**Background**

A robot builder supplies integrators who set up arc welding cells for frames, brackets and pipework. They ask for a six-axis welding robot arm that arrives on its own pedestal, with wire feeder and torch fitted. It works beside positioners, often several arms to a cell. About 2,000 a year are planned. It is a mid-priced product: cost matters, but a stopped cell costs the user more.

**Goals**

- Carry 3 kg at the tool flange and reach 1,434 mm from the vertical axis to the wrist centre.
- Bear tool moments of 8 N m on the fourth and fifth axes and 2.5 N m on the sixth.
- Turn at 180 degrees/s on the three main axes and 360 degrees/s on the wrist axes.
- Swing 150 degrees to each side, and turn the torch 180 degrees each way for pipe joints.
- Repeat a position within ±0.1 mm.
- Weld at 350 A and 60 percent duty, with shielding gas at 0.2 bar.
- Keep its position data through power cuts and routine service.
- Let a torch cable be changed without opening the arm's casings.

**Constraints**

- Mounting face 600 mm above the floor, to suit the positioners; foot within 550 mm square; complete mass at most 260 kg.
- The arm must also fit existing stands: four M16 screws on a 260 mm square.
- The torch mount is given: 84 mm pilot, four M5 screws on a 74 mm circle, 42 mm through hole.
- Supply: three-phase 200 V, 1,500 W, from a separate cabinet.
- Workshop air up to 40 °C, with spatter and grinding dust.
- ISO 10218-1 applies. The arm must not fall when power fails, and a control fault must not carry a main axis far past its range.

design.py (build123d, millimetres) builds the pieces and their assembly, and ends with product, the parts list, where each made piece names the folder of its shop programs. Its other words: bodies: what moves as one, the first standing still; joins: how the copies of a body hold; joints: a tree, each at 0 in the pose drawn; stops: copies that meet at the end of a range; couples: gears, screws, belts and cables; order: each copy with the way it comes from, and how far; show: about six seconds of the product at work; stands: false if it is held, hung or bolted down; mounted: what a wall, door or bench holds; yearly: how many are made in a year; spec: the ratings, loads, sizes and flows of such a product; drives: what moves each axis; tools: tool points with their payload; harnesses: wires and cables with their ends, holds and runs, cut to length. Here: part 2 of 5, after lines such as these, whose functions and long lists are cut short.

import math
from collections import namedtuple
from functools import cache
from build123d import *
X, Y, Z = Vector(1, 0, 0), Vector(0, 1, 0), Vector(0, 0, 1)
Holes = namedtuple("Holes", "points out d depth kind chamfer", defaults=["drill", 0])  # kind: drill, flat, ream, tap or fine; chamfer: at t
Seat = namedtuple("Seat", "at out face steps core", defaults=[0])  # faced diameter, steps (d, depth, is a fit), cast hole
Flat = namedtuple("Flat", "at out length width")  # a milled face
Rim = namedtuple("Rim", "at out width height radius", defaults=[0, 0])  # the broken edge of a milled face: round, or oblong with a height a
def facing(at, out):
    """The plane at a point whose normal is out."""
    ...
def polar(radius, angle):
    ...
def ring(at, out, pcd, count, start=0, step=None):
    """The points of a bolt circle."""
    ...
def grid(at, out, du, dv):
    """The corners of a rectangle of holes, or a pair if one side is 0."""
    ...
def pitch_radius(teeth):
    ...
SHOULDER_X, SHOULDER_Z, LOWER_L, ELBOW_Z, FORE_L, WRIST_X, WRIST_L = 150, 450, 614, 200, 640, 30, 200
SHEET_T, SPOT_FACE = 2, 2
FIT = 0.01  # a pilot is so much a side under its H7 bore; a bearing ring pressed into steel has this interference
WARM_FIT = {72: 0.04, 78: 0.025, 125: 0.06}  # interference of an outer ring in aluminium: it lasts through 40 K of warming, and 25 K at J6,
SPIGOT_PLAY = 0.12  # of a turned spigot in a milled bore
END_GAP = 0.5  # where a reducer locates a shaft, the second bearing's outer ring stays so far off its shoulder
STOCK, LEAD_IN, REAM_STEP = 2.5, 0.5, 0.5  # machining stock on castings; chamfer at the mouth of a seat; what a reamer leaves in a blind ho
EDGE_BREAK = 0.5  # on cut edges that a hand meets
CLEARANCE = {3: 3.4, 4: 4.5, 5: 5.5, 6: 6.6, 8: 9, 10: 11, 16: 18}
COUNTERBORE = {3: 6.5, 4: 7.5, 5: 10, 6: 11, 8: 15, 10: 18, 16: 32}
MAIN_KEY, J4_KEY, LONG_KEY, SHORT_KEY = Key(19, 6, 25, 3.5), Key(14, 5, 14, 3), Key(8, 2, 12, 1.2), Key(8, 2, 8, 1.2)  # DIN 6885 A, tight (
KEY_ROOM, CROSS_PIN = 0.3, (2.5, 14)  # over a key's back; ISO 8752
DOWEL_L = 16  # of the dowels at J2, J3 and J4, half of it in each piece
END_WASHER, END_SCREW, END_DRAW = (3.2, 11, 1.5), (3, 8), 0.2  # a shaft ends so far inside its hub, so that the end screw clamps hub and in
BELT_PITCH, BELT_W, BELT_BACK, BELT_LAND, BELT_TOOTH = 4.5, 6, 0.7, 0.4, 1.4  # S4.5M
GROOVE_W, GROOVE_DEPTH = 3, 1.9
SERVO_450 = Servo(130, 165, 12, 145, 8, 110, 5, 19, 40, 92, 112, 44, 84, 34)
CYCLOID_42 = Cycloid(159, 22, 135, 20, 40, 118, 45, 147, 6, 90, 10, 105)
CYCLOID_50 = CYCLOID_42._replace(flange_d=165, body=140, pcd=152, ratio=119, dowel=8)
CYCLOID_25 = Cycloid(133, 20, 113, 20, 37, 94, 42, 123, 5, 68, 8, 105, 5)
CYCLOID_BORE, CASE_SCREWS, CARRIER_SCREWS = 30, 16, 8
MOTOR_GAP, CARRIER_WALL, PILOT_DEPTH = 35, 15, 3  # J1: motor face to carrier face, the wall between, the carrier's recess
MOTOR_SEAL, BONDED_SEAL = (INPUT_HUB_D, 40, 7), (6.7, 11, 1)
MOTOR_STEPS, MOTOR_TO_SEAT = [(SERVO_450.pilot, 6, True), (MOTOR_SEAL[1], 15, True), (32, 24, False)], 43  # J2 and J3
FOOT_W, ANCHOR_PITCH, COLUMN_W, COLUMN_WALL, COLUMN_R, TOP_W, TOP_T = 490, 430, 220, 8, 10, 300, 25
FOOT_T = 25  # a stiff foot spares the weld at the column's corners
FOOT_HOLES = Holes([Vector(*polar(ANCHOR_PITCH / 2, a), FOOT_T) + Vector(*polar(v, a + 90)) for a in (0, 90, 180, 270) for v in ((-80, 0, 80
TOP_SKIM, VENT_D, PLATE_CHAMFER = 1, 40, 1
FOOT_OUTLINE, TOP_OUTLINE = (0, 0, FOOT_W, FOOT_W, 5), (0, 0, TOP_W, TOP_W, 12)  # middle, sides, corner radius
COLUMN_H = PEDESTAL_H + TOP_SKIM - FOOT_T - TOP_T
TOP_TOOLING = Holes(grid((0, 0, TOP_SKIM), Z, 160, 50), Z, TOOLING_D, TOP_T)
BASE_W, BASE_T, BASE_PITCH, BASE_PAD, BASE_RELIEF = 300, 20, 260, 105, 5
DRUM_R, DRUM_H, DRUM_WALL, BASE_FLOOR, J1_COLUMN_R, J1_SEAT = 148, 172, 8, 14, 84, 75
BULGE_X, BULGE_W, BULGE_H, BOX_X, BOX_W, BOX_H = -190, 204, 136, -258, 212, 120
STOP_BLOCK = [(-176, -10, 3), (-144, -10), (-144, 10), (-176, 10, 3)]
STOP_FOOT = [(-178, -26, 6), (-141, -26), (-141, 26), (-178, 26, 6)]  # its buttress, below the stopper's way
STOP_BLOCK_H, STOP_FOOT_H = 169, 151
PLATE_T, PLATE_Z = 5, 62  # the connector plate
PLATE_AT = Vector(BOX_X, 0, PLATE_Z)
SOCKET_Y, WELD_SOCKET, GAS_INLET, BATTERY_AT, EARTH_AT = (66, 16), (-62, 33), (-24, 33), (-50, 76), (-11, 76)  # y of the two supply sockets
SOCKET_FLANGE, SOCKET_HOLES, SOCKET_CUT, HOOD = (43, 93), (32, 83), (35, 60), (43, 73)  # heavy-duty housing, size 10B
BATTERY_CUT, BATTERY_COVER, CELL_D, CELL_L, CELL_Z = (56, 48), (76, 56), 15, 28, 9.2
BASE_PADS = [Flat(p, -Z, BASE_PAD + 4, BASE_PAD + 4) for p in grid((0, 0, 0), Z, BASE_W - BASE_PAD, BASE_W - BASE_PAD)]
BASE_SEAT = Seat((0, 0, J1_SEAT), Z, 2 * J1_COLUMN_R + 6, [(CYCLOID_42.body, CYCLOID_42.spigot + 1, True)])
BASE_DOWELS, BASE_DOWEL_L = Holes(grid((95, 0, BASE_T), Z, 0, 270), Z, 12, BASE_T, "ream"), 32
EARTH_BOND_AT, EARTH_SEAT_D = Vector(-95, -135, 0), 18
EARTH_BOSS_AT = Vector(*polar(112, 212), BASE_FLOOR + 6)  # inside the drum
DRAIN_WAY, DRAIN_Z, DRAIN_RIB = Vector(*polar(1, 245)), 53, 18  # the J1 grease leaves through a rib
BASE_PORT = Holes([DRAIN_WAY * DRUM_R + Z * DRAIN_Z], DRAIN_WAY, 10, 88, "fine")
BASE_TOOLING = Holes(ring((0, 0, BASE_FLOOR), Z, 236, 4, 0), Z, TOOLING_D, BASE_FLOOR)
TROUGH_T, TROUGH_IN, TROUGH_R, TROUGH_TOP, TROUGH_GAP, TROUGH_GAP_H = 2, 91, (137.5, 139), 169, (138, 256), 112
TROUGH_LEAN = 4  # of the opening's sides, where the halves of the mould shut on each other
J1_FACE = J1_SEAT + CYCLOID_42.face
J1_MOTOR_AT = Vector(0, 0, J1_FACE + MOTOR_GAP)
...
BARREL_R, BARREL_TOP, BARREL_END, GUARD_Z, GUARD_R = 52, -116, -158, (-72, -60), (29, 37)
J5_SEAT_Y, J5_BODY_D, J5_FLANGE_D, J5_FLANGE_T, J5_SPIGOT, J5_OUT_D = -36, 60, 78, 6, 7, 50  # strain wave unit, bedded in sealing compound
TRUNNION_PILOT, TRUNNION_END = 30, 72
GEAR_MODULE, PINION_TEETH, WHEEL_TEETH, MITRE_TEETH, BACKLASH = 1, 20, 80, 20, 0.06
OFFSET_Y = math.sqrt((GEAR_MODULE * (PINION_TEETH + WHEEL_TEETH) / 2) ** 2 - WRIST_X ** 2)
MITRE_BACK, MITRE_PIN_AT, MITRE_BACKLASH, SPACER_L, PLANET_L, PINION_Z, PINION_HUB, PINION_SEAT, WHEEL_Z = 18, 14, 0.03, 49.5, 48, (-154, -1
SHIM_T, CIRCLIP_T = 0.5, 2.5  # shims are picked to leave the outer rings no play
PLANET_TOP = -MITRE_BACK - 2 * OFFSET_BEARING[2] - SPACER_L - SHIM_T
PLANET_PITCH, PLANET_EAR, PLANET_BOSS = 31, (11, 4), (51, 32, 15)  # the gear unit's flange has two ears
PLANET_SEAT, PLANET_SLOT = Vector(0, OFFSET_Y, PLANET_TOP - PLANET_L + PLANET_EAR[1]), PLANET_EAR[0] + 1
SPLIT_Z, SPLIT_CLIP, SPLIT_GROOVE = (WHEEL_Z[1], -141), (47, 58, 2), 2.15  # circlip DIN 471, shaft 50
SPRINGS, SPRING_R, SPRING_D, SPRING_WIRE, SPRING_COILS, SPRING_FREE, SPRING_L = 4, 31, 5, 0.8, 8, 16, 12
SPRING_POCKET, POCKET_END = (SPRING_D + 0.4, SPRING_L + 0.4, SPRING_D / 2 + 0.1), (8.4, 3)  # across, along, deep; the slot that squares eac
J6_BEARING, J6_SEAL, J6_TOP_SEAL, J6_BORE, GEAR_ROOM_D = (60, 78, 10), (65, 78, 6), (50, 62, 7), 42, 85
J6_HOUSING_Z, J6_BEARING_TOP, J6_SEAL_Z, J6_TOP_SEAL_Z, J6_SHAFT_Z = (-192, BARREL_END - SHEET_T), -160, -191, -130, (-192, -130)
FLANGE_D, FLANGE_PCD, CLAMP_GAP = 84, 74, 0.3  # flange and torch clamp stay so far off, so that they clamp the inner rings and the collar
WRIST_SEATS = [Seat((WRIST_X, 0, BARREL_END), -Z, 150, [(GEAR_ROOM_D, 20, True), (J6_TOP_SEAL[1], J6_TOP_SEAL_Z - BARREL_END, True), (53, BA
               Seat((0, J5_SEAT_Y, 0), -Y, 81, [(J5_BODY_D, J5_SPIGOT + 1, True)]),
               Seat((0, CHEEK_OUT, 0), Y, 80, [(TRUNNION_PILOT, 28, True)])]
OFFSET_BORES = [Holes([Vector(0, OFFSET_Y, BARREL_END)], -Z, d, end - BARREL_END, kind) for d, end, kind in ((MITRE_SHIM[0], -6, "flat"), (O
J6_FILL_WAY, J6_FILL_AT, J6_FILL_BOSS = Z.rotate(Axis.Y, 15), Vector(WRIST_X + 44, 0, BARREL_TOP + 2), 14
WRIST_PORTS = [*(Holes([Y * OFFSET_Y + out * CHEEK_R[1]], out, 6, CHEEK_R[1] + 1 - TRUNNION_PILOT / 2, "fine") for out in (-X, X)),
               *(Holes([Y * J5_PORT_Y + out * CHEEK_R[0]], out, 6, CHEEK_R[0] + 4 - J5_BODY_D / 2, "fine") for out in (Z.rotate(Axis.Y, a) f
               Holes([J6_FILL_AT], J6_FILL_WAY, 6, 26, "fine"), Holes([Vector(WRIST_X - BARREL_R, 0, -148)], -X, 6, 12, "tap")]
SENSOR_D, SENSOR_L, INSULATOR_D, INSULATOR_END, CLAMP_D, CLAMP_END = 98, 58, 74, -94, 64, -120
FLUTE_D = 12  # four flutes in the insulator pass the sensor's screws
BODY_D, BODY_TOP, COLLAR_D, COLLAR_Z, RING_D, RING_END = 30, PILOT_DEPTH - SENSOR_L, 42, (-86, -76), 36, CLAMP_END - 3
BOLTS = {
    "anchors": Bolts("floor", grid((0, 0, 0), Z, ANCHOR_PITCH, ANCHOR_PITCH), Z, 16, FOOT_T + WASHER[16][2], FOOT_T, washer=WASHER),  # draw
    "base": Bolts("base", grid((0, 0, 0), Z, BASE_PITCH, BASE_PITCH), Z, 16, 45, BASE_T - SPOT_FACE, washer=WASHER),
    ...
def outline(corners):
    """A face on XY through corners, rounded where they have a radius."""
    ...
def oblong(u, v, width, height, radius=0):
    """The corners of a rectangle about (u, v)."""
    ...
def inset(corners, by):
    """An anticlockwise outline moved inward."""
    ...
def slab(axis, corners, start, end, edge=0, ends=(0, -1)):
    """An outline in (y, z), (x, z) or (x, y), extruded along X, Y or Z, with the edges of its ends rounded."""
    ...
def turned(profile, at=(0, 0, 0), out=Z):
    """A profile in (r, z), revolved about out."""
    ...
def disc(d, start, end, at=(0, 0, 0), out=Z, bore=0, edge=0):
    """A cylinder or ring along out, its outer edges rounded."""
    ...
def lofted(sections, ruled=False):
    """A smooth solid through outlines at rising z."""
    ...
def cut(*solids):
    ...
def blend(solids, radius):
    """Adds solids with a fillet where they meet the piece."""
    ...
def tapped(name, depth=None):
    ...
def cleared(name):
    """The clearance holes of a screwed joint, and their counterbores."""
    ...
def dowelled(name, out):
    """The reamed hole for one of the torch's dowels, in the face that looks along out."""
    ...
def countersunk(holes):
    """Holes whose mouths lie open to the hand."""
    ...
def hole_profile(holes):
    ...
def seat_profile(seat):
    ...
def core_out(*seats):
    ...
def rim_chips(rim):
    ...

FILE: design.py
def machine(*features, local=Pos(0, 0, 0)):
    """Cuts seats, flats, rims and holes; local is where the piece lies in its link."""
    for f in features:
        if isinstance(f, Holes):
            tools = [turned(hole_profile(f), p, f.out) for p in f.points]
        elif isinstance(f, Seat):
            tools = [turned(seat_profile(f), f.at, f.out)]
        elif isinstance(f, Rim):
            tools = [rim_chips(f)]
        else:
            tools = [facing(f.at, f.out).location * slab(Z, oblong(0, 0, f.length, f.width, 10), 0, STOCK + 1)]
        cut(*(local.inverse() * tool for tool in tools))


def flank(teeth, backlash):
    """An involute flank at 20 degrees: radii, and the tooth's half angle at each."""
    pitch = GEAR_MODULE * teeth / 2
    base, root, tip = pitch * math.cos(math.radians(20)), pitch - 1.25 * GEAR_MODULE, pitch + GEAR_MODULE
    involute = lambda r: math.tan(a := math.acos(min(base / r, 1))) - a
    half = lambda r: math.degrees((math.pi * GEAR_MODULE / 2 - backlash) / (2 * pitch) + involute(pitch) - involute(r))
    return [(r, half(r)) for r in ([root, base, (base + pitch) / 2, pitch, (pitch + tip) / 2, tip] if base > root else [root, pitch, tip])]


def gear_outline(teeth, tooth=None):
    """The teeth of a gear, the first on +x."""
    return [polar(r, 360 * k / teeth + side * half) for k in range(teeth) for side in (-1, 1) for r, half in (tooth or flank(teeth, BACKLASH))[::-side]]


def key_shape(key, at=0, run_out=0):
    """A key on the +x side of a shaft along z; with run_out, a seat that runs so far on, out of the shaft's end."""
    with BuildPart() as shape:
        with BuildSketch(Plane.YZ.offset(key.shaft / 2 - key.sunk)):
            with Locations((0, at + run_out / 2)):
                SlotOverall(key.length + abs(run_out), key.w, 90)
        extrude(amount=key.w)
    return shape.part


def key_back(key):
    return key.shaft / 2 - key.sunk + key.w


def cut_keyway(key, start, end):
    reach = key_back(key) + KEY_ROOM
    cut(slab(Z, oblong(reach / 2, 0, reach, key.w), start, end))


# ---- Pedestal

def make_foot_plate():
    with BuildPart() as plate:
        add(slab(Z, oblong(*FOOT_OUTLINE), 0, FOOT_T))
        machine(FOOT_HOLES)
        chamfer(plate.edges().group_by(Axis.Z)[-1], EDGE_BREAK)
        machine(*cleared("anchors"), Holes([Z * FOOT_T], Z, VENT_D, FOOT_T))
    return plate.part


def make_column():
    with BuildPart() as column:
        with BuildSketch():
            RectangleRounded(COLUMN_W, COLUMN_W, COLUMN_R)
            RectangleRounded(COLUMN_W - 2 * COLUMN_WALL, COLUMN_W - 2 * COLUMN_WALL, COLUMN_R - COLUMN_WALL, mode=Mode.SUBTRACT)
        extrude(amount=COLUMN_H)
    return column.part


def top_plate_cuts():
    seats = [Flat(p, Z, TOP_W + 24, BASE_PAD + 4) for p in grid((0, 0, 0), Z, 0, BASE_W - BASE_PAD)]
    return [*seats, tapped("base", TOP_T + 4), tapped("pedestal earth", TOP_T + 3), BASE_DOWELS._replace(points=[p - Z * BASE_T for p in BASE_DOWELS.points], depth=TOP_T + 2)]


def top_plate_exits():
    """The countersinks under the holes for the base. Their pilots stay clear of the reamed walls."""
    return [Holes([p + Z * (TOP_SKIM - TOP_T) for p in h.points], -Z, h.d - 2 * EDGE_BREAK, 3 * EDGE_BREAK, "flat", 2 * EDGE_BREAK) for h in top_plate_cuts() if isinstance(h, Holes)]


def make_top_plate():
    with BuildPart() as plate:
        add(slab(Z, oblong(*TOP_OUTLINE), TOP_SKIM - TOP_T, TOP_SKIM))
        chamfer(plate.edges().group_by(Axis.Z)[0], PLATE_CHAMFER)
        chamfer(plate.edges().group_by(Axis.Z)[-1], PLATE_CHAMFER + TOP_SKIM)
        machine(TOP_TOOLING, *top_plate_cuts(), *top_plate_exits())
    return plate.part


# ---- Links: each casting as it is poured, then its machining

@cache
def base_casting():
    inner = DRUM_R - DRUM_WALL
    with BuildPart() as base:
        add(turned([(0, BASE_RELIEF), (DRUM_R + 1, BASE_RELIEF), (DRUM_R - 1, DRUM_H, 2), (0, DRUM_H)]))
        blend(slab(Z, [(BULGE_X, -BULGE_W / 2, 22), (-80, -BULGE_W / 2), (-80, BULGE_W / 2), (BULGE_X, BULGE_W / 2, 22)], BASE_RELIEF, BULGE_H, 10, [-1]), 8)
        add(slab(Z, STOP_FOOT, BULGE_H - 4, STOP_FOOT_H, 4, [-1]))
        add(slab(Z, STOP_BLOCK, BULGE_H - 4, STOP_BLOCK_H))
        add(slab(Z, oblong(0, 0, BASE_W, BASE_W, 20), BASE_RELIEF, BASE_T, 3, [-1]))
        add(turned([(inner, BASE_T - 2), (DRUM_R + 9, BASE_T - 2), (DRUM_R + 9, BASE_T - 0.2), (DRUM_R + 0.4, BASE_T - 0.2, 7), (DRUM_R + 0.4, BASE_T + 8), (inner, BASE_T + 8)]) & slab(Z, oblong(0, 0, BASE_W - 6, BASE_W - 6), 0, DRUM_H))  # the drum blends into the flange
        add([slab(Z, oblong(f.at.X, f.at.Y, BASE_PAD - 2, BASE_PAD - 2, 19), -STOCK, BASE_RELIEF) for f in BASE_PADS])
        add(slab(X, oblong(0, (BOX_H + BASE_RELIEF) / 2, BOX_W, BOX_H - BASE_RELIEF, 8), BOX_X, BULGE_X + 8, 5, [-1]))
        # the harness rolls in the ring between drum and column
        cut(turned([(0, J1_SEAT + STOCK), (J1_COLUMN_R, J1_SEAT + STOCK), (J1_COLUMN_R + 1, BASE_FLOOR, 5), (inner, BASE_FLOOR, 3), (inner, DRUM_H + 1), (0, DRUM_H + 1)]))
        cut(turned([(0, 0), (J1_COLUMN_R - 9, 0), (J1_COLUMN_R - 11, J1_SEAT - 34, 10), (0, J1_SEAT - 34)]))
        add(Plane((0, 0, 0), DRAIN_WAY).location * slab(X, [(-DRAIN_RIB / 2, BASE_FLOOR - 1), (DRAIN_RIB / 2, BASE_FLOOR - 1), (DRAIN_RIB / 2, DRAIN_Z + 10, 8), (-DRAIN_RIB / 2, DRAIN_Z + 10, 8)], J1_COLUMN_R - 2, inner + 2))
        cut(slab(X, oblong(0, PLATE_Z, BOX_W - 34, BOX_H - 36, 10), BOX_X - 1, -100))
        add(disc(EARTH_SEAT_D - 2, BASE_FLOOR - 1 - EARTH_BOSS_AT.Z, SPOT_FACE, EARTH_BOSS_AT))
        core_out(BASE_SEAT)
    return base.part


def earth_cuts():
    """Two spot faces, then the holes in them."""
    bond = EARTH_BOND_AT + Z * BASE_T
    return [*(Holes([top], Z, EARTH_SEAT_D, SPOT_FACE, "flat") for top in (bond, EARTH_BOSS_AT + Z * SPOT_FACE)), Holes([bond], Z, CLEARANCE[8], BASE_T), tapped("base earth")]


def base_cuts():
    tops = [p + Z * BASE_T for p in BOLTS["base"].points]
    return [*BASE_PADS, BASE_SEAT, BASE_TOOLING, tapped("J1 case"), Holes(tops, Z, COUNTERBORE[16], SPOT_FACE, "flat"), Holes(tops, Z, CLEARANCE[16], BASE_T), BASE_DOWELS, tapped("connector plate"), tapped("saddle base", 11), tapped("trough", 11), BASE_PORT]


def make_base():
    with BuildPart() as base:
        add(base_casting())
        machine(*base_cuts(), *earth_cuts())
    return base.part


def trough_body(wall=0):
    """The cable trough's outside, or with wall the room in it."""
    return turned([(0, BASE_FLOOR + wall), (TROUGH_R[0] - wall, BASE_FLOOR + wall, 8 - wall), (TROUGH_R[1] - wall, TROUGH_TOP), (0, TROUGH_TOP)])


def trough_opening():
    with BuildPart() as opening:
        with BuildSketch(Plane.XY.offset(BASE_FLOOR)):
            Polygon((0, 0), *(polar(2 * DRUM_R, a) for a in (TROUGH_GAP[0], sum(TROUGH_GAP) / 2, TROUGH_GAP[1])), align=None)
        extrude(amount=TROUGH_GAP_H - BASE_FLOOR, taper=TROUGH_LEAN)
        fillet(opening.edges().group_by(Axis.Z)[-1], TROUGH_T)
    return opening.part


def make_cable_trough():
    with BuildPart() as trough:
        add(trough_body())
        cut(trough_body(TROUGH_T), disc(2 * TROUGH_IN, 0, TROUGH_TOP))
        cut(trough_opening())
        machine(*cleared("trough"))
    return trough.part


def upright(wall=0):
    return lofted([(z, [(rear - 2 * wall, right + wall, 8), (front - wall, right + wall, 18 - wall), (front - wall, left - wall, r - wall), (rear - 2 * wall, left - wall, 8)]) for z, rear, front, right, left, r in UPRIGHT])


def well_wall():
    ramp = Rot(0, 0, WELL_RAMP_ANGLE) * slab(X, WELL_RAMP, 0, RIM_R)
    with BuildPart() as wall:
        add(turned(WELL_WALL) & slab(X, WELL_OUTLINE, WELL_X, RIM_R))
        cut(ramp, ramp.mirror(Plane.XZ))
    return wall.part


def lug_room(axis_z, barrel_r, wall=0):
    """The room that a stop lug sweeps round a barrel, in the lower arm's frame with the arm at its stop; with wall, the metal round it."""
    return slab(Y, oblong(STOP_FACE + wall - 60, abs(axis_z - 110), 120, 150), ARM_INNER_Y, LUG_Y + 3 + wall) - disc(2 * (barrel_r + 4.5 - wall), ARM_INNER_Y, 0, Z * axis_z, Y)

@cache
def head_casting():
    shoulder = Vector(SHOULDER_X, 0, SHOULDER_Z)
    at_stop = Pos(shoulder) * Rot(0, J2_STOP[0], 0)
    with BuildPart() as head:
        add(upright())
        cut(slab(X, UPRIGHT_SWEEP, 0, 300))
        cut((upright(HEAD_WALL) - at_stop * lug_room(0, RING_R, HEAD_WALL)) & slab(X, [(-70, 180), (150, 180), (150, 304), (J2_MOTOR_AT.Y - 10, 304, 6), (J2_MOTOR_AT.Y - 10, 352, 6), (-70, 352)], 0, 300))
        blend(disc(2 * RING_R, *RING_Y, shoulder, Y, edge=6), 4)
        blend(disc(PORT_BOSS[0], -2 * PORT_BOSS[1], 0, HEAD_PORT.points[0], edge=1), 2)
        cut(slab(Y, MOTOR_BAY, J2_MOTOR_AT.Y + STOCK, 200), disc(170, J2_MOTOR_AT.Y + STOCK, 200, shoulder, Y), at_stop * lug_room(0, RING_R))
        add(slab(Z, TUB, HEAD_Z, TUB_TOP) - slab(Z, inset(TUB, HEAD_WALL), HEAD_FLOOR, TUB_TOP + 1, 4, [0]) - slab(Z, TUB_BREAK, HEAD_FLOOR, TUB_TOP + 1))
        add(disc(2 * RIM_R, HEAD_Z, HEAD_FLOOR, edge=4))
        add(disc(HUB_FLANGE_D + 2, HEAD_Z - STOCK, HEAD_Z))
        blend([disc(16, HEAD_FLOOR, TUB_TOP, (x, y, 0)) for x, y in TUB_SCREWS[:-1]], 3)
        add(slab(Z, oblong(TUB_SCREWS[-1][0], TUB_SCREWS[-1][1] + 10, 18, 38, 8), TUB_TOP - 14, TUB_TOP))
        add(slab(Y, oblong(0, SIDE_PAD_Z, *SIDE_PAD, 8), SIDE_PAD_Y - 21, SIDE_PAD_Y, 3))
        add(slab(Z, oblong(0, SIDE_PAD_Y - 28, SIDE_PAD[0] - 8, 22), LEDGE_Z[0] + 5, LEDGE_Z[0] + 18))  # it ties the pad to the wall
        add(slab(Z, LEDGE, *LEDGE_Z, 2.5))
        add(slab(X, MOTOR_GUARD, -RIM_R, RIM_R) & slab(Z, GUARD_PLAN, TUB_TOP, SHOULDER_Z))
        add(slab(Z, TOWER, TUB_TOP - 14, TOWER_TOP, 4, [-1]))
        add(slab(Y, HUMP, *HUMP_Y, 6))
        add(slab(X, oblong(0, DOG_SCREW_Z - 0.5, DOG_BAR + 4, DOG_Z[2] - DOG_Z[1] + 2, 4), DOG_X - 30, DOG_X))
        cut(slab(Y, inset(HUMP, HEAD_WALL), HUMP_Y[0] + 8, HUMP_Y[1] - 7), slab(Y, [(-70, 195), (52, 195), (70, 212), (70, 270, 15), (-6, 270, 15), (-44, 236), (-44, 250), (-70, 250)], HUMP_Y[0] + 20, HUMP_Y[1] + 1))
        cut(slab(Z, inset(TOWER, 6), TUB_TOP - 15, TOWER_TOP - 6), disc(32, -8, 1, TOWER_PLUG, -Y), disc(GLAND_HOLE, -14, 1, HEAD_OUTLET, HEAD_OUTLET_WAY))
        cut(slab(Z, oblong(-10, 0, SERVO_450.square + 30, SERVO_450.square + 12, 12), HEAD_FLOOR, 400))  # room for the J1 motor
        add(well_wall())
        fillet(edges(Select.NEW).filter_by_position(Axis.Z, HEAD_FLOOR + 1, SHOULDER_Z).filter_by_position(Axis.Y, UPRIGHT[0][3] + 1, RIM_R), WELL_FILLET)  # inside the upright
        cut(slab(Y, oblong(0, SIDE_PAD_Z, SIDE_WINDOW, SIDE_WINDOW, 8), 100, SIDE_PAD_Y + 1), slab(X, FRONT_WINDOW, WELL_X, 170))
        cut(slab(Y, HUMP_WINDOW, HUMP_Y[0] - 1, HUMP_Y[0] + 9))  # hand hole
        add(slab(X, oblong(BLOCK_AT.Y, BLOCK_AT.Z, BLOCK_W - 1, BLOCK_PAD_H, 9), BLOCK_AT.X - STOCK, BLOCK_AT.X + 32))
        cut(disc(SKIRT_D, RING_Y[0] - 1, J2_SEAT_Y - STOCK, shoulder, Y))  # the skirt round the J2 reducer
        with BuildSketch(Plane.XY.offset(HEAD_Z - 1)):
            SlotArc(Edge.make_circle(CABLE_SLOT_R, start_angle=CABLE_SLOT_ARC[0], end_angle=sum(CABLE_SLOT_ARC)), CABLE_SLOT_W)
        extrude(amount=HEAD_FLOOR - HEAD_Z + 2, mode=Mode.SUBTRACT)
        core_out(*HEAD_SEATS)
    return head.part


def head_cuts():
    threads = ("J2 case", "J2 motor", "stopper", "stop block", "head cover", "saddle under head", "saddle in head")
    return [*HEAD_SEATS, *map(tapped, threads), tapped("J1 hub", 17), tapped("head gland", 10), tapped("mount tower", 8), tapped("hump cover"), RIM_HOLES, *map(countersunk, (HEAD_PORT, LIFTING_HOLES))]


def make_turning_head():
    with BuildPart() as head:
        add(head_casting())
        with BuildSketch(facing(BLOCK_CUT_AT, -Y)):
            SlotCenterToCenter(*BLOCK_CUT, 90)
        extrude(amount=BLOCK_W + STOCK, mode=Mode.SUBTRACT)
        machine(*head_cuts())
    return head.part


def block_ends():
    """The heights of the stop block's foot and of the middle of its top, which is sawn to the slope of the pad."""
    lean = math.radians(J2_STOP[1] + 90)
    return BLOCK_AT.Z - BLOCK_PAD_H / 2, SHOULDER_Z - STOP_FACE / math.cos(lean) + (SHOULDER_X - BLOCK_AT.X + BLOCK_W / 2) * math.tan(lean)


def make_stop_block():
    (foot, top), front, rise = block_ends(), BLOCK_AT.X, -BLOCK_W / 2 * math.tan(math.radians(J2_STOP[1] + 90))
    with BuildPart() as block:
        add(slab(Y, [(front - BLOCK_W, foot), (front, foot), (front, top + rise), (front - BLOCK_W, top - rise)], BLOCK_AT.Y - BLOCK_W / 2, BLOCK_AT.Y + BLOCK_W / 2))
        machine(*cleared("stop block"))
    return block.part


def shank(rows, inner, rounding, wall=0, side=0):
    return lofted([(z, [(side - w, y + wall, r := rounding * (inner - y - wall)), (w - side, y + wall, r), (w - side, inner, 6), (side - w, inner, 6)]) for z, w, y in rows])


@cache
def lower_arm_casting():
    top = (0, 0, LOWER_L)
    with BuildPart() as arm:
        add(shank(SHANK, ARM_INNER_Y, SHANK_ROUND))
        cut(shank(SHANK[1:-1], TUNNEL_Y, TUNNEL_ROUND, ARM_WALL, TUNNEL_SIDE))
        cut(*(slab(Y, window, ARM_OUTER_Y - 5, ARM_TOP_Y + 4) for window in ARM_WINDOWS))
        add(turned([(0, ARM_TOP_Y), (62, ARM_TOP_Y, 5), (70, ARM_HUB_Y, 5), (ARM_HUB_R - 1, ARM_HUB_Y, 8), (ARM_HUB_R, J2_FACE + PILOT_DEPTH + STOCK), (0, J2_FACE + PILOT_DEPTH + STOCK)], out=Y))
        add(turned([(0, ARM_TOP_Y), (48, ARM_TOP_Y, 3), (52, ARM_TOP_Y - 5, 3), (ARM_TOP_R - 1, ARM_TOP_Y - 5, 7), (ARM_TOP_R, J3_FACE + PILOT_DEPTH + STOCK), (0, J3_FACE + PILOT_DEPTH + STOCK)], top, Y))
        add([Pos(top) * Rot(0, -angle, 0) * slab(Y, oblong(ARM_TOP_R, 0, 2 * ARM_EAR[1], ARM_EAR[0], 4), ARM_TOP_Y + 4, ARM_INNER_Y - 1, 2) for angle in ARM_EARS])
        cut(*(slab(Y, oblong(*pocket, 8), ARM_INNER_Y - 5, ARM_INNER_Y + 4, 3, [0]) for pocket in ARM_POCKETS))
        add([slab(Y, oblong(*block, 4), ARM_INNER_Y - 6, ARM_BLOCK_Y, 1.5, [-1]) for block in ARM_BLOCKS])
        cut(slab(Y, oblong(*ARM_GROOVE, 3), ARM_INNER_Y - 4, ARM_INNER_Y + 4, 2, [0]))
        cut(*(disc(ARM_CORE_D, ARM_INNER_Y - 16, ARM_INNER_Y + 1, (0, 0, z), Y) for z in ARM_CORE_HOLES))
        blend([slab(Y, oblong(0, z, LUG_W, height, LUG_R), ARM_INNER_Y - 3, LUG_Y + STOCK) for z, height in LUGS], 5)
        add([slab(Y, oblong(0, z, HOLDER_PITCH + 14, HOLDER_T + 4, 4), HOLDER_Y - 3, HOLDER_Y) for z in HOLDER_Z])
        cut(*(disc(13, ARM_WALL, ARM_WALL + 3, p, -Y) for p in BOLTS["holders"].points))
        core_out(*ARM_SEATS)
    return arm.part


def carrier_dowels(c, at, out, depth):
    """The two dowel holes between the screws of a carrier."""
    return Holes(ring(at, out, c.out_pcd, 2, 180 / CARRIER_SCREWS), out, c.dowel, depth, "ream")


def arm_dowels():
    return [countersunk(carrier_dowels(c, (0, ARM_TOP_Y, z), -Y, face - ARM_TOP_Y + 2)) for c, z, face in ((CYCLOID_50, 0, J2_FACE), (CYCLOID_25, LOWER_L, J3_FACE))]


def lower_arm_cuts():
    tooling = Holes([Vector(p.X, ARM_INNER_Y, p.Z) for p in BOLTS["holders"].points], Y, CLEARANCE[5], 14)
    counterbores, through = zip(cleared("J2 carrier"), cleared("J3 carrier"))
    return [countersunk(tooling), *cleared("holders"), *ARM_SEATS, *ARM_RIMS, *LUG_FLATS, *map(countersunk, (*counterbores, ARM_TAPS, *ARM_PORTS)), *through, tapped("front pads"), tapped("rear pads")]


def make_lower_arm():
    with BuildPart() as arm:
        add(lower_arm_casting())
        machine(*lower_arm_cuts(), *arm_dowels())
    return arm.part


def belt_way(start, end):
    """The room of the J4 belt between the lobe and the J4 axis."""
    lobe, axis = Vector(LOBE_AT.Y, LOBE_AT.Z), Vector(0, ELBOW_Z)
    across = Z.cross(axis - lobe).normalized()
    return slab(X, [tuple(p)[:2] for p in (lobe - across * 29, axis - across * 46, axis + across * 46, lobe + across * 29)], start, end)


def lobe_body(more=0):
    return turned([(0, LOBE_X - STOCK), (LOBE_R - 1 + more, LOBE_X - STOCK), (LOBE_R + 1 + more, LOBE_END, 24), (0, LOBE_END)], (0, LOBE_AT.Y, LOBE_AT.Z), X)


@cache
def elbow_casting():
    j4, lobe = (0, 0, ELBOW_Z), (0, LOBE_AT.Y, LOBE_AT.Z)
    at_stop, at_rear = (Rot(0, angle, 0) * Pos(0, 0, -LOWER_L) for angle in J3_STOP)
    with BuildPart() as casing:
        add(slab(Y, NECK, NECK_Y[0], CHIN_Y, 12))
        cut(slab(Y, CHIN_BAY, NECK_Y[1], CHIN_Y + 1, 4, [0]))  # the bay of the J3 motor
        blend(disc(2 * J3_BARREL_R, J3_SKIRT_Y, J3_MOTOR_AT.Y - 2, out=Y, edge=3), 4)
        blend(disc(2 * J4_BARREL_R, J4_REAR, J4_FRONT + STOCK, j4, X), 5)
        blend(lobe_body(), 2)
        add(slab(Y, CABLE_BOX, *CABLE_BOX_Y, 5, [0]))
        blend(slab(Y, TOP_LUG, -26, 26, 3), 6)
        blend(slab(Y, EAR, EAR_Y[0], EAR_Y[1] - 7, 3), 4)
        blend(slab(Y, oblong(EAR_AT.X, EAR_AT.Z, 68, 52, 10), EAR_Y[1] - 9, EAR_Y[1] + STOCK), 3)
        add(slab(Y, oblong(0, 0, J3_PAD.width, J3_PAD.height, J3_PAD.radius), 3, J3_MOTOR_AT.Y + STOCK))
        add([at_rear * Pos(-STOP_FACE, 0, LOWER_L) * slab(Y, J3_HORN, *J3_HORN_Y, 1.5) - slab(X, J3_HORN_BEVEL, -J3_BARREL_R, J3_BARREL_R), slab(Y, J3_RIDGE, *J3_RIDGE_Y, 3)])
        add(slab(X, inset(BELT_COVER, -BELT_LIP), BELT_SEAT_X, BELT_SEAT_X + BELT_COLLAR_T, 2, [-1]))
        cut(slab(Y, inset(CABLE_BOX, BOX_WALL), CABLE_BOX_Y[0] + BOX_WALL, CABLE_BOX_Y[1] - BOX_WALL) - disc(2 * J4_BARREL_R, 0, J4_FRONT, j4, X))  # cored right up to the barrel
        cut(disc(GLAND_HOLE, -14, 1, ELBOW_INLET, ELBOW_INLET_WAY))
        cut(slab(X, oblong(BOX_OPENING_AT.Y, BOX_OPENING_AT.Z, *BOX_OPENING, 10), BOX_OPENING_AT.X - 1, BOX_OPENING_AT.X + 10))
        cut(*(slab(Y, pocket, NECK_Y[0] - 1, floor, 3, [-1]) - at_stop * slab(X, oblong(0, PAD_Z[1], 200, 200), STOP_FACE, STOP_FACE + STOP_RIB) for pocket, floor in NECK_POCKETS))
        cut(disc(143, J3_SKIRT_Y - 1, J3_SEAT_Y - STOCK, out=Y), at_stop * lug_room(LOWER_L, J3_BARREL_R))
        cut(slab(Y, EAR_POCKET, EAR_Y[0] - 3, EAR_Y[0] + EAR_RIM, 2.5, [-1]))
        cut(disc(LOBE_SEAT.core, LOBE_X - 5, 120, lobe, X, edge=2), belt_way(J4_BELT_X - 9, BELT_SEAT_X), disc(J4_BODY_D + 2, BELT_SEAT_X, J4_REAR, j4, X))
        core_out(*ELBOW_SEATS)
    return casing.part


def elbow_cuts():
    threads = ("J3 case", "J3 motor", "J4 case", "J4 housing", "J4 plate", "belt cover", "bracket", "saddle elbow")
    return [*ELBOW_SEATS, J3_PAD, J4_RIM, LOBE_SEAT, EAR_FLAT, *map(tapped, threads), tapped("box cover", 9), tapped("elbow gland", 9), tapped("mount chin", 11), *map(countersunk, ELBOW_PORTS)]


def make_elbow_casing():
    with BuildPart() as casing:
        add(elbow_casting())
        machine(*elbow_cuts())
    return casing.part


def belt_cover_shell(gap):
    """The cover's back and wall, ending so far short of the casing's collar and lobe."""
    wall, rim = BELT_COVER_WALL, BELT_SEAT_X - gap
    with BuildPart() as shell:
        add(slab(X, BELT_COVER, BELT_COVER_X, rim, 6, [0]))
        cut(slab(X, inset(BELT_COVER, wall), BELT_COVER_X + wall, rim + 1, 3, [0]))
        cut(lobe_body(gap))
    return shell.part


@cache
def belt_cover_casting():
    with BuildPart() as cover:
        add(belt_cover_shell(STRIP_GAP))
        add([disc(15, BELT_COVER_X + 1 - BELT_SEAT_X, STOCK, p, X) for p in BOLTS["belt cover"].points])
        cut(disc(TUBE_D + 1, 0, BELT_SEAT_X, (0, 0, ELBOW_Z), X))
    return cover.part


def make_belt_cover():
    with BuildPart() as cover:
        add(belt_cover_casting())
        machine(BELT_COVER_FEET, *cleared("belt cover"))
    return cover.part


def make_cover_strip():
    """As it sits, squeezed and pressing on the casing."""
    with BuildPart() as strip:
        add(belt_cover_shell(-0.3))
        cut(slab(X, inset(BELT_COVER, -BELT_LIP), LOBE_X, BELT_SEAT_X - STRIP_GAP) - lobe_body(STRIP_GAP))
    return strip.part


@cache
def forearm_casting():
    tip, rear = (FORE_L, 0, 0), J4_SHAFT_END + COLLAR_PAD[1]
    with BuildPart() as fork:
        add(turned([(0, J4_SHAFT_END - STOCK), (COLLAR_PAD[0] / 2, J4_SHAFT_END - STOCK), (COLLAR_PAD[0] / 2, rear), (COLLAR_R, rear), (COLLAR_R - 1, COLLAR_X[1], 4), (0, COLLAR_X[1])], out=X))
        blend(slab(Y, MOTOR_BOX, -FORK_IN - 2, FORK_IN + 2), 3)
        blend(slab(Z, oblong(202, 0, 20, 30, 4), 55, COLLAR_R + 4, 2, [-1]), 2)  # pad for the zero mark
        blend(slab(Y, oblong(202, 28, 18, 18, 4), -45, -COLLAR_R - 2, 2, [0]), 2)  # boss on the right of the collar
        for side, motor in ((1, J6_MOTOR_AT), (-1, J5_MOTOR_AT)):
            add(slab(Y, FORK, side * FORK_IN, side * (FORK_SEAM + STOCK), 4, [0 if side > 0 else -1]))
            add(slab(Y, CHEEK, side * (FORK_IN - 3), side * (FORK_IN + 11), 3))
            add(slab(Y, FORK_BOSS, side * (FORK_WEB + 1), side * (FORK_SEAM - 2), 2))
            cut(slab(Y, inset(FORK, FORK_RIM), side * FORK_WEB, side * FORK_OUT) & slab(Z, [(150, side * FORK_WEB), (490, side * FORK_WEB), (520, side * (FORK_FLOOR - 1)), (720, side * (FORK_FLOOR - 1)), (720, side * 100), (150, side * 100)], -120, 120))
            add(slab(Y, oblong(motor.X, motor.Z, *WRIST_PLATE[:2], 12), side * (FORK_WEB - 1), side * (FORK_FLOOR + STOCK)))
            cut(slab(Y, oblong(motor.X, motor.Z, *MOTOR_WINDOW, 5), 0, side * FORK_OUT), slab(Y, oblong(motor.X, motor.Z, 44, 36, 10), 0, -side * FORK_OUT))
        cut(slab(Z, [(495, -FORK_IN + 1), (530, -FORK_WEB), (720, -FORK_WEB), (720, FORK_WEB), (530, FORK_WEB), (495, FORK_IN - 1)], -120, 120))
        add([disc(82, FORK_FLOOR - 2, TIP_BOSS_Y + STOCK, tip, Y), disc(56, FORK_WEB + 1, FORK_FLOOR + STOCK, tip, -Y), disc(J5_FACE_D, FORK_TIP_IN - STOCK, FORK_WEB + 1, tip, -Y)])
        cut(slab(Y, [(216, -82, 8), (381, -79, 9), (381, -31, 9), (216, -31, 4)], -FORK_IN + 1, FORK_IN - 1))  # both wrist motors lie in here
        cut(slab(Z, oblong(WIRE_HOLE_AT.X, 0, *WIRE_HOLE, 12), -40, -20), disc(TUBE_ROOM, J4_SHAFT_END - STOCK, COLLAR_X[1] + 1, out=X))
        core_out(*FORE_SEATS)
    return fork.part


def forearm_cuts():
    opposite = FORE_TOOLING._replace(points=[p - Y * (2 * FORK_FLOOR) for p in FORE_TOOLING.points], out=-Y)
    return [FORE_TOOLING, opposite, *FORE_SEATS, *FORE_FLATS, *cleared("forearm"), J4_DOWELS._replace(out=-X, depth=DOWEL_L / 2 + 1, kind="ream"), *cleared("J5 output"), J5_FACE, *map(tapped, ("J5 plate", "J6 plate", "left cover", "right cover")), tapped("mount forearm", 9), tapped("wire lid", 9)]


def make_forearm():
    with BuildPart() as fork:
        add(forearm_casting())
        cut(*(slab(Y, inset(FORK, -3), side * FORK_SEAM, side * FORK_OUT) for side in (1, -1)))  # the cover faces
        machine(*forearm_cuts())
    return fork.part


def fork_cover_body(wall=0):
    """The cover's outside, or with wall the room in it; z runs out from the seam."""
    height = FORK_OUT - FORK_SEAM - wall
    return lofted([(z, inset(FORK, by + wall)) for z, by in ((-bool(wall), 0), (2, 0), (height - 8, 0.5), (height - 4, 1.8), (height - 1.2, 4.8), (height, 9))], ruled=True)


def fork_cover_marks():
    """The bosses under the cover's screws, and the notches for their heads."""
    grip, height = BOLTS["left cover"].grip, FORK_OUT - FORK_SEAM
    bosses = [turned([(0, -2), (9.6, -2), (10.8, height), (0, height)], (x, z, 0)) for x, z in FORK_SCREWS]
    notches = [turned([(0, grip), (7, grip), (8, height + 1), (0, height + 1)], (x, z, 0)) for x, z in FORK_SCREWS]
    return bosses, notches


@cache
def fork_cover_casting():
    bosses, notches = fork_cover_marks()
    with BuildPart() as cover:
        add(fork_cover_body())
        cut(fork_cover_body(COVER_WALL) - bosses)
        cut(*notches)
    return cover.part


def fork_cover_holes(side):
    grip = BOLTS["left cover"].grip
    return Holes([Vector(x, side * z, grip) for x, z in FORK_SCREWS], Z, CLEARANCE[4], grip + 0.5)


def make_right_cover():
    with BuildPart() as cover:
        add(fork_cover_casting())
        machine(fork_cover_holes(1))
    return cover.part


def make_left_cover():
    with BuildPart() as cover:
        add(fork_cover_casting())
        mirror(about=Plane.XZ, mode=Mode.REPLACE)
        machine(fork_cover_holes(-1))
    return cover.part


@cache
def wrist_casting():
    j6 = (WRIST_X, 0, 0)
    with BuildPart() as wrist:
        add(disc(2 * CHEEK_R[0], CHEEK_IN, CHEEK_OUT - 2, out=-Y, edge=3))
        add(turned([(0, CHEEK_IN), (CHEEK_R[1], CHEEK_IN, 4), (CHEEK_R[1], CHEEK_OUT + STOCK), (0, CHEEK_OUT + STOCK)], out=Y))
        blend(slab(Y, STRUTS[0], -CHEEK_IN - 1, -CHEEK_IN - 19, 5), 4)
        blend(slab(Y, STRUTS[1], CHEEK_IN + 1, CHEEK_OUT - 0.5, 6), 2)
        blend(turned([(0, BARREL_END - STOCK), (BARREL_R, BARREL_END - STOCK), (BARREL_R - 1, BARREL_TOP - 14, 12), (BARREL_R - 12, BARREL_TOP, 8), (0, BARREL_TOP)], j6), 4)
        add(slab(Z, oblong(0, OFFSET_Y, *PLANET_BOSS), BARREL_END - STOCK, BARREL_TOP, 6, [-1]))
        add(slab(X, oblong(0, -108, 2 * CHEEK_IN + 16, 60), -32, -24, 3))
        add(disc(2 * GUARD_R[1], *GUARD_Z, j6, bore=2 * GUARD_R[0], edge=3) & slab(Z, oblong(WRIST_X + 30, 0, 94, 100), -100, 0))  # cable guard
        add(disc(J6_FILL_BOSS, -16, 0, J6_FILL_AT, J6_FILL_WAY, edge=1.5))
        cut(disc(82, -J5_SEAT_Y + STOCK, CHEEK_OUT, out=-Y))
        core_out(*WRIST_SEATS)
    return wrist.part

def wrist_cuts():
    return [*WRIST_SEATS, *OFFSET_BORES, *map(tapped, ("J5 case", "trunnion", "J6 housing", "gear unit")), *WRIST_PORTS]


def make_wrist_body():
    with BuildPart() as wrist:
        add(wrist_casting())
        with BuildSketch(facing(PLANET_SEAT, -Z)):
            SlotCenterToCenter(PLANET_PITCH, PLANET_SLOT)
        extrude(amount=PLANET_SEAT.Z - BARREL_END + STOCK, mode=Mode.SUBTRACT)
        machine(*wrist_cuts())
    return wrist.part


# ---- Turned pieces: profiles in (r, z) along their joint's axis.

def chamfered(profile, size=LEAD_IN):
    """An anticlockwise profile with its outside corners broken."""
    points, broken = [Vector(p) for p in profile], []
    for k, p in enumerate(points):
        a, b = p - points[k - 1], points[(k + 1) % len(points)] - p
        if a.cross(b).Z > 0 and abs(a.dot(b)) < 1e-6 and p.X > 0 and min(a.length, b.length) > 2.4 * size:
            broken += [p - a.normalized() * size, p + b.normalized() * size]
        else:
            broken.append(p)
    return [(p.X, p.Y) for p in broken]


def stepped(outside, inside):
    """A profile from two lists z, d, z, d ... z, both rising."""
    line = lambda row: [(row[k] / 2, row[k + s]) for k in range(1, len(row), 2) for s in (-1, 1)]
    return chamfered(line(outside) + line(inside or [outside[0], 0, outside[-1]])[::-1])


def pulley_profile(teeth):
    """A driven wrist pulley: a nose for the bearing, hub, flange and teeth, with a recess for the end screw."""
    tips = 2 * (pitch_radius(teeth) - BELT_LAND)
    return stepped([0, SHOULDER_D + 1, 1, 20, 3, tips + 4, 4, tips, PULLEY_L], [0, SHAFT_D, PULLEY_HUB, END_WASHER[1] + 1, PULLEY_L])


def collared(start, bearings, end):
    """A shaft with a collar between its two bearings, on which the seal runs."""
    return stepped([start, SHAFT_D, bearings[0] + SMALL_BEARING[2], SHAFT_SEAL[0], bearings[1], SHAFT_D, end], None)


def bearing_bores(bearings):
    """The seats of two small bearings with the seal's bore between them, from the first one's diameter on."""
    seat = SMALL_BEARING[1] - FIT
    return [seat, bearings[0] + SMALL_BEARING[2], SHAFT_SEAL[1], bearings[1], seat, bearings[1] + SMALL_BEARING[2]]


J4_BEARING_X, TUBE_SEAT, TUBE_FACE = J4_FACE + 2, J4_SHAFT_END - (TUBE_COLLAR[1] + TUBE_PLAY), J4_SHAFT_END - TUBE_PLAY
J4_TIPS, WHEEL_D, PINION_D = 2 * (pitch_radius(J4_BELT[1]) - BELT_LAND), GEAR_MODULE * (WHEEL_TEETH + 2), GEAR_MODULE * (PINION_TEETH + 2)
J6_BEARING_END = J6_BEARING_TOP - 2 * J6_BEARING[2]
CIRCLIP_Z, DRIVE_BEARING_Y, PINION_HUB_D = J6_BEARING_END - SHIM_T - CIRCLIP_T, (OFFSET_Y + MITRE_BACK, PULLEY_Y - SMALL_BEARING[2]), 14
SHAFT_END, WAVE_END, OFFSET_END = PULLEY_Y + PULLEY_HUB - END_DRAW, WAVE_HUB_Y + END_DRAW, 13 - PLANET_TOP
PROFILES = {
    "J1 hub": stepped([J1_FACE - PILOT_DEPTH, HUB_D, HEAD_Z - HUB_FLANGE_T, HUB_FLANGE_D, HEAD_Z, HUB_D - SPIGOT_PLAY, HEAD_FLOOR],
                      [J1_FACE - PILOT_DEPTH, CYCLOID_42.out_d, J1_FACE, MOTOR_STEPS[2][0], J1_MOTOR_AT.Z - HUB_SEAL, MOTOR_SEAL[1], J1_FACE + CARRIER_WALL, SERVO_450.pilot, J1_MOTOR_AT.Z, HUB_WELL_D, HEAD_FLOOR]),
    "J4 shaft": stepped([J4_FACE, 106, J4_BEARING_X, J4_BEARING[0] + FIT, J4_SHAFT_END],
                        [J4_FACE, J4_PILOT_D, J4_FACE + 3.5, TUBE_ROOM, TUBE_SEAT, TUBE_COLLAR[0] + 0.2, J4_SHAFT_END]),
    "J4 housing": stepped([J4_BEARING_X, J4_SPIGOT_D - SPIGOT_PLAY, J4_FRONT, 174, J4_FRONT + BOLTS["J4 housing"].grip, 154, J4_NOSE],
                          [J4_BEARING_X, J4_BEARING[1] - WARM_FIT[125], J4_BEARING_X + J4_BEARING[2] + END_GAP, 117, J4_NOSE - J4_SEAL[2], J4_SEAL[1], J4_NOSE]),
    "J4 pulley": stepped([J4_BELT_X - 4, J4_TIPS, J4_BELT_X + 4, J4_TIPS + 5, J4_INPUT_X + PILOT_DEPTH], [J4_BELT_X - 4, J4_BORE, J4_INPUT_X, J4_INPUT_D, J4_INPUT_X + PILOT_DEPTH]),
    "Guide tube": [(TUBE_D / 2 - TUBE_DRAFT * (TUBE_SEAT - TUBE_X[0]), TUBE_X[0]), (TUBE_D / 2, TUBE_SEAT, TUBE_ROOT), (TUBE_COLLAR[0] / 2, TUBE_SEAT), (TUBE_COLLAR[0] / 2, TUBE_FACE), (TUBE_D / 2, TUBE_FACE, TUBE_ROOT),
                   (TUBE_D / 2 - TUBE_DRAFT * (TUBE_X[1] - TUBE_FACE), TUBE_X[1]), (TUBE_BORE / 2 + TUBE_DRAFT * (TUBE_X[1] - TUBE_X[0]), TUBE_X[1]), (TUBE_BORE / 2, TUBE_X[0])],
    "J5 pulley": pulley_profile(J5_BELT[1]),
    "J6 pulley": pulley_profile(J6_BELT[1]),
    "J5 input shaft": collared(WAVE_END, J5_BEARING_Y, SHAFT_END),
    "Bearing retainer": stepped([FORK_TIP_IN - 4, RETAINER_D - 2 * FIT, FORK_FLOOR, RETAINER_FLANGE[0], FORK_FLOOR + RETAINER_FLANGE[1], RETAINER_D, PULLEY_Y], [FORK_TIP_IN - 4, *bearing_bores(J5_BEARING_Y)]),
    "J6 drive shaft": collared(OFFSET_Y + 7, DRIVE_BEARING_Y, SHAFT_END),
    "Offset shaft": stepped([7, SHAFT_D, MITRE_BACK + OFFSET_BEARING[2], SHOULDER_D, MITRE_BACK + OFFSET_BEARING[2] + SPACER_L, SHAFT_D, OFFSET_END], None),
    "Bearing spacer": stepped([0, OFFSET_BEARING[1] - 0.2, SPACER_L], [0, 20, SPACER_L]),
    "Trunnion": stepped([CHEEK_OUT - PILOT_DEPTH, TRUNNION_PILOT - 2 * FIT, CHEEK_OUT, TRUNNION_BEARING[0] + FIT, TIP_BOSS_Y, 59, TRUNNION_END, RETAINER_D, PULLEY_Y],
                        [CHEEK_OUT - PILOT_DEPTH, SMALL_BEARING[1] + 1, DRIVE_BEARING_Y[0], *bearing_bores(DRIVE_BEARING_Y)]),
    "J6 pinion": stepped([PINION_Z[0], PINION_D, PINION_Z[1] - PINION_HUB, PINION_HUB_D, PINION_Z[1]], [PINION_Z[0], END_WASHER[1] + 1, PINION_SEAT, SHAFT_D, PINION_Z[1]]),
    "J6 split wheel": stepped([SPLIT_Z[0], WHEEL_D, SPLIT_Z[1]], [SPLIT_Z[0], J6_TOP_SEAL[0] + 4 * FIT, SPLIT_Z[1]]),
    "J6 output shaft": stepped([J6_SHAFT_Z[0], J6_BEARING[0], J6_BEARING_TOP, 65, WHEEL_Z[0], WHEEL_D, WHEEL_Z[1], J6_TOP_SEAL[0], J6_SHAFT_Z[1]], [J6_SHAFT_Z[0], J6_BORE, J6_SHAFT_Z[1]]),
    "J6 housing": stepped([J6_HOUSING_Z[0], 2 * BARREL_R, J6_HOUSING_Z[1], GEAR_ROOM_D - SPIGOT_PLAY / 2, BARREL_END + PILOT_DEPTH], [J6_HOUSING_Z[0], J6_BEARING[1] - WARM_FIT[78], J6_BEARING_TOP, 73, BARREL_END + PILOT_DEPTH]),
    "Tool flange": stepped([0, FLANGE_D - 2 * FIT, 7, J6_SEAL[0], J6_BEARING_END + WRIST_L], [0, J6_BORE, J6_SHAFT_Z[0] + WRIST_L - CLAMP_GAP, J6_BEARING[0] + 2 * FIT, J6_BEARING_END + WRIST_L]),
    "Torch insulator": stepped([INSULATOR_END, INSULATOR_D, -SENSOR_L, J6_BORE - 4 * FIT, BODY_TOP], [INSULATOR_END, COLLAR_D + 0.2, COLLAR_Z[1], BODY_D, BODY_TOP]),
    "Insulating ring": stepped([RING_END, RING_D, INSULATOR_END - CLAMP_GAP, COLLAR_D, COLLAR_Z[0]], [RING_END, BODY_D + 0.2, COLLAR_Z[0]]),
    "Torch clamp": stepped([CLAMP_END, CLAMP_D, INSULATOR_END - CLAMP_GAP], [CLAMP_END, RING_D + 0.2, INSULATOR_END - CLAMP_GAP]),
}
# A shaft's keys: the key, its middle, and how far its seat runs on, out of the shaft's end
SHAFT_KEYS = {"J5 input shaft": [(LONG_KEY, WAVE_HUB_Y + 7, -3), (SHORT_KEY, PULLEY_Y + 4.5, 3)], "J6 drive shaft": [(SHORT_KEY, PULLEY_Y + 4.5, 3)], "Offset shaft": [(SHORT_KEY, OFFSET_END - 5.5, 0)]}
KEYWAYS = {"J5 pulley": (0, PULLEY_HUB), "J6 pulley": (0, PULLEY_HUB), "J6 pinion": (PINION_SEAT, PINION_Z[1])}
CIRCLIP_GROOVE = (81, 2.65)  # DIN 472, bore 78
PULLEY_THREAD, WAVE_THREAD = (Holes([Z * end], out, *END_SCREW, "tap") for end, out in ((SHAFT_END, Z), (WAVE_END, -Z)))
DRIVE_PIN, OFFSET_PIN = (Holes([Vector(SHAFT_D / 2, 0, apex + MITRE_PIN_AT)], X, CROSS_PIN[0], SHAFT_D + 1) for apex in (OFFSET_Y, 0))
ALONG_J4, ALONG_FORE, ALONG_J5 = facing((0, 0, ELBOW_Z), X).location, facing((0, 0, 0), X).location, facing((0, 0, 0), Y).location
TURNED_HOLES = {  # where the piece lies in its link, and its holes
    "J1 hub": (Pos(0, 0, 0), [*cleared("J1 carrier"), *cleared("J1 hub"), tapped("J1 motor"), *HUB_PORTS, HUB_PASSAGE]),
    "J4 shaft": (ALONG_FORE, [*cleared("J4 shaft"), tapped("forearm"), J4_DOWELS]),
    "J4 housing": (ALONG_J4, cleared("J4 housing")),
    "J4 pulley": (ALONG_J4, cleared("J4 pulley")),
    "J5 input shaft": (Pos(0, 0, 0), [PULLEY_THREAD, WAVE_THREAD]),
    "J6 drive shaft": (Pos(0, 0, 0), [PULLEY_THREAD, DRIVE_PIN]),
    "Offset shaft": (Pos(0, 0, 0), [OFFSET_PIN]),
    "Bearing retainer": (facing((FORE_L, 0, 0), -Y).location, [cleared("J5 output")[0]._replace(depth=RETAINER_FLANGE[1])]),
    "Trunnion": (ALONG_J5, cleared("trunnion")),
    "J6 output shaft": (Pos(0, 0, WRIST_L), [tapped("tool flange")]),
    "J6 housing": (Pos(WRIST_X, 0, 0), cleared("J6 housing")),
    "Tool flange": (Pos(0, 0, 0), [*cleared("tool flange"), tapped("sensor", 9), dowelled("flange", -Z)]),
    "Torch insulator": (Pos(0, 0, 0), [Holes(BOLTS["torch"].points, Z, CLEARANCE[4], -INSULATOR_END - SENSOR_L), dowelled("sensor", Z), dowelled("body", -Z)]),
    "Torch clamp": (Pos(0, 0, 0), [cleared("torch")[0], cleared("torch")[1]._replace(depth=INSULATOR_END - CLAMP_END)]),
}
PULLEY_TEETH = {"J4 pulley": (J4_BELT[1], J4_BELT_X + 4, J4_BELT_X - 4), "J5 pulley": (J5_BELT[1], 4, PULLEY_L), "J6 pulley": (J6_BELT[1], 4, PULLEY_L)}  # teeth, flange, open end
GEAR_TEETH = {"J6 pinion": (PINION_TEETH, PINION_Z[0], PINION_Z[1] - PINION_HUB), "J6 output shaft": (WHEEL_TEETH, *WHEEL_Z), "J6 split wheel": (WHEEL_TEETH, *SPLIT_Z)}
SPLIT_TURN = math.degrees(4 * BACKLASH / (GEAR_MODULE * WHEEL_TEETH))  # of the loose half, as it takes up the backlash
# Half of each spring lies in each wheel. It bears on the rear end of the fixed wheel's pocket and on the front end of the loose one's: side of the face, turn of the pattern
SPRING_POCKETS = {"J6 output shaft": (-1, 0), "J6 split wheel": (1, -SPLIT_TURN)}


def cut_grooves(teeth, start, end):
    with BuildSketch(Plane.XY.offset(start)) as grooves:
        with PolarLocations(pitch_radius(teeth) - BELT_LAND - GROOVE_DEPTH + GROOVE_W / 2 + 1, teeth):
            SlotCenterToCenter(2, GROOVE_W)
    extrude(grooves.sketch, end - start, mode=Mode.SUBTRACT)


def pocket_places(name):
    side, turn = SPRING_POCKETS[name]
    return [Rot(0, 0, turn + 360 * k / SPRINGS) * Pos(SPRING_R, side * (SPRING_L - SPRING_POCKET[1]) / 2) for k in range(SPRINGS)]


def cut_spring_pockets(name):
    with BuildSketch(Plane.XY.offset(SPLIT_Z[0])) as pockets:
        with Locations(pocket_places(name)):
            Rectangle(*SPRING_POCKET[:2])
            with GridLocations(0, SPRING_POCKET[1] - POCKET_END[1], 1, 2):
                SlotOverall(*POCKET_END)
    extrude(pockets.sketch, SPRING_POCKETS[name][0] * SPRING_POCKET[2], mode=Mode.SUBTRACT)


def turned_piece(name):
    with BuildPart() as piece:
        add(turned(PROFILES[name]))
        if name in PULLEY_TEETH:
            cut_grooves(*PULLEY_TEETH[name])
        if name in GEAR_TEETH:
            teeth, start, end = GEAR_TEETH[name]
            cut(disc(GEAR_MODULE * (teeth + 4), start, end) - slab(Z, gear_outline(teeth), start, end))
        if name in SPRING_POCKETS:
            cut_spring_pockets(name)
        if name in KEYWAYS:
            cut_keyway(SHORT_KEY, *KEYWAYS[name])
        for seat in SHAFT_KEYS.get(name, []):
            cut(key_shape(*seat))
        if name in TURNED_HOLES:
            machine(*TURNED_HOLES[name][1], local=TURNED_HOLES[name][0])
    return piece.part


def make_j1_hub():
    return turned_piece("J1 hub")


def make_j4_shaft():
    return turned_piece("J4 shaft")


def make_j4_housing():
    return turned_piece("J4 housing")


def make_j4_pulley():
    return turned_piece("J4 pulley")


def make_guide_tube():
    with BuildPart() as tube:
        add(turned_piece("Guide tube"))
        cut(slab(Z, oblong(TUBE_COLLAR[0] / 2, 0, 2 * GATE_FLAT, TUBE_D), TUBE_SEAT, TUBE_FACE))
    return tube.part


def make_j5_pulley():
    return turned_piece("J5 pulley")


def make_j6_pulley():
    return turned_piece("J6 pulley")


def make_j5_input_shaft():
    return turned_piece("J5 input shaft")


def make_bearing_retainer():
    return turned_piece("Bearing retainer")


def make_j6_drive_shaft():
    return turned_piece("J6 drive shaft")


def make_offset_shaft():
    return turned_piece("Offset shaft")


def make_bearing_spacer():
    return turned_piece("Bearing spacer")


def make_trunnion():
    return turned_piece("Trunnion")


def make_j6_pinion():
    return turned_piece("J6 pinion")


def make_j6_output_shaft():
    with BuildPart() as shaft:
        add(turned_piece("J6 output shaft"))
        cut(disc(J6_TOP_SEAL[0] + 1, SPLIT_Z[1], SPLIT_Z[1] + SPLIT_GROOVE, bore=SPLIT_CLIP[0]))
    return shaft.part


def make_j6_split_wheel():
    return turned_piece("J6 split wheel")


def make_tool_flange():
    return turned_piece("Tool flange")


def make_torch_insulator():
    with BuildPart() as insulator:
        add(turned_piece("Torch insulator"))
        with BuildSketch(Plane.XY.offset(INSULATOR_END)):
            with PolarLocations(CLAMP_D / 2 + FLUTE_D, 4, 45):
                SlotOverall(2 * FLUTE_D, FLUTE_D)
        extrude(amount=-SENSOR_L - INSULATOR_END, mode=Mode.SUBTRACT)
    return insulator.part


def make_insulating_ring():
    return turned_piece("Insulating ring")


def make_torch_clamp():
    return turned_piece("Torch clamp")


def make_j6_housing():
    with BuildPart() as housing:
        add(turned_piece("J6 housing"))
        cut(disc(CIRCLIP_GROOVE[0], CIRCLIP_Z, CIRCLIP_Z + CIRCLIP_GROOVE[1]))
    return housing.part


# ---- Sheet pieces, lying on z = 0

SHEET_AT = {"Connector plate": facing(PLATE_AT, -X), "Battery cover": facing((BOX_X - PLATE_T, *BATTERY_AT), -X), "Head cover": facing((0, 0, TUB_TOP), Z),
            "Box cover": facing(BOX_OPENING_AT, -X), "Stopper": facing((DOG_X, 0, 0), X), "J4 motor plate": facing(LOBE_AT, -X), "Wrist motor plate": facing(J6_MOTOR_AT, Y),
            "Wire lid": facing(WIRE_HOLE_AT, Z), "Hump cover": facing(Y * HUMP_Y[0], -Y)}
GAS_PORT = Holes([Vector(BOX_X - PLATE_T, *GAS_INLET)], -X, 10, 12, "fine")
# Box cover and wire lid are each two like halves, which close round slit grommets once the harness is plugged
GROMMETS, GROMMET_LIP = {"Grommet": (35, 26, Z), "Small grommet": (16, 10, Z), "Membrane grommet": (35, 10, Z + X)}, (3, 2.2)  # hole, bore, the cable's way
BOX_GROMMETS = {"Grommet": (-12, 0), "Small grommet": (24, 0)}


def sheet_threads(name):
    return {"Connector plate": [*(tapped(joint, PLATE_T + 2) for joint in ("sockets", "battery cover", "weld socket", "earth")), GAS_PORT],
            "J4 motor plate": [tapped("J4 motor", J4_PLATE_T + 2)], "Wrist motor plate": [tapped("J6 motor", WRIST_PLATE[2] + 2)], "Stopper": cleared("stopper")}.get(name, [])


def sheet_piece(name, sketch, thickness, joint=None):
    with BuildPart() as sheet:
        extrude(sketch, thickness)
        machine(*(cleared(joint) if joint else []), *sheet_threads(name), local=SHEET_AT[name].location)
    return sheet.part


def make_connector_plate():
    on_plate = lambda y, z: (y, PLATE_Z - z)
    with BuildSketch() as plate:
        RectangleRounded(BOX_W - 2, BOX_H - 6, 8)
        with Locations([on_plate(y, PLATE_Z) for y in SOCKET_Y]):
            RectangleRounded(*SOCKET_CUT, 2, mode=Mode.SUBTRACT)
        with Locations(on_plate(*BATTERY_AT)):
            RectangleRounded(*BATTERY_CUT, 2, mode=Mode.SUBTRACT)
        with Locations(on_plate(*WELD_SOCKET)):
            Circle(10.5, mode=Mode.SUBTRACT)
    return sheet_piece("Connector plate", plate.sketch, PLATE_T, "connector plate")


def make_battery_cover():
    with BuildSketch() as cover:
        RectangleRounded(*BATTERY_COVER, 4)
        with Locations([tuple(SHEET_AT["Battery cover"].to_local_coords(p))[:2] for p in BOLTS["board"].points]):
            Circle(2.1, mode=Mode.SUBTRACT)  # for the clinch standoffs
    return sheet_piece("Battery cover", cover.sketch, SHEET_T, "battery cover")


def make_head_cover():
    return sheet_piece("Head cover", outline(TUB_COVER), SHEET_T, "head cover")


def cover_half(size, grommets):
    with BuildSketch() as half:
        RectangleRounded(*size, 5)
        for name, at in grommets.items():
            with Locations(at):
                Circle(GROMMETS[name][0] / 2, mode=Mode.SUBTRACT)
        Rectangle(*size, align=(Align.CENTER, Align.MAX), mode=Mode.SUBTRACT)
    return half.sketch


def make_box_cover():
    return sheet_piece("Box cover", cover_half((BOX_OPENING[0] + 26, BOX_OPENING[1] + 14), BOX_GROMMETS), SHEET_T, "box cover")


def make_hump_cover():
    return sheet_piece("Hump cover", outline(HUMP_COVER), SHEET_T, "hump cover")
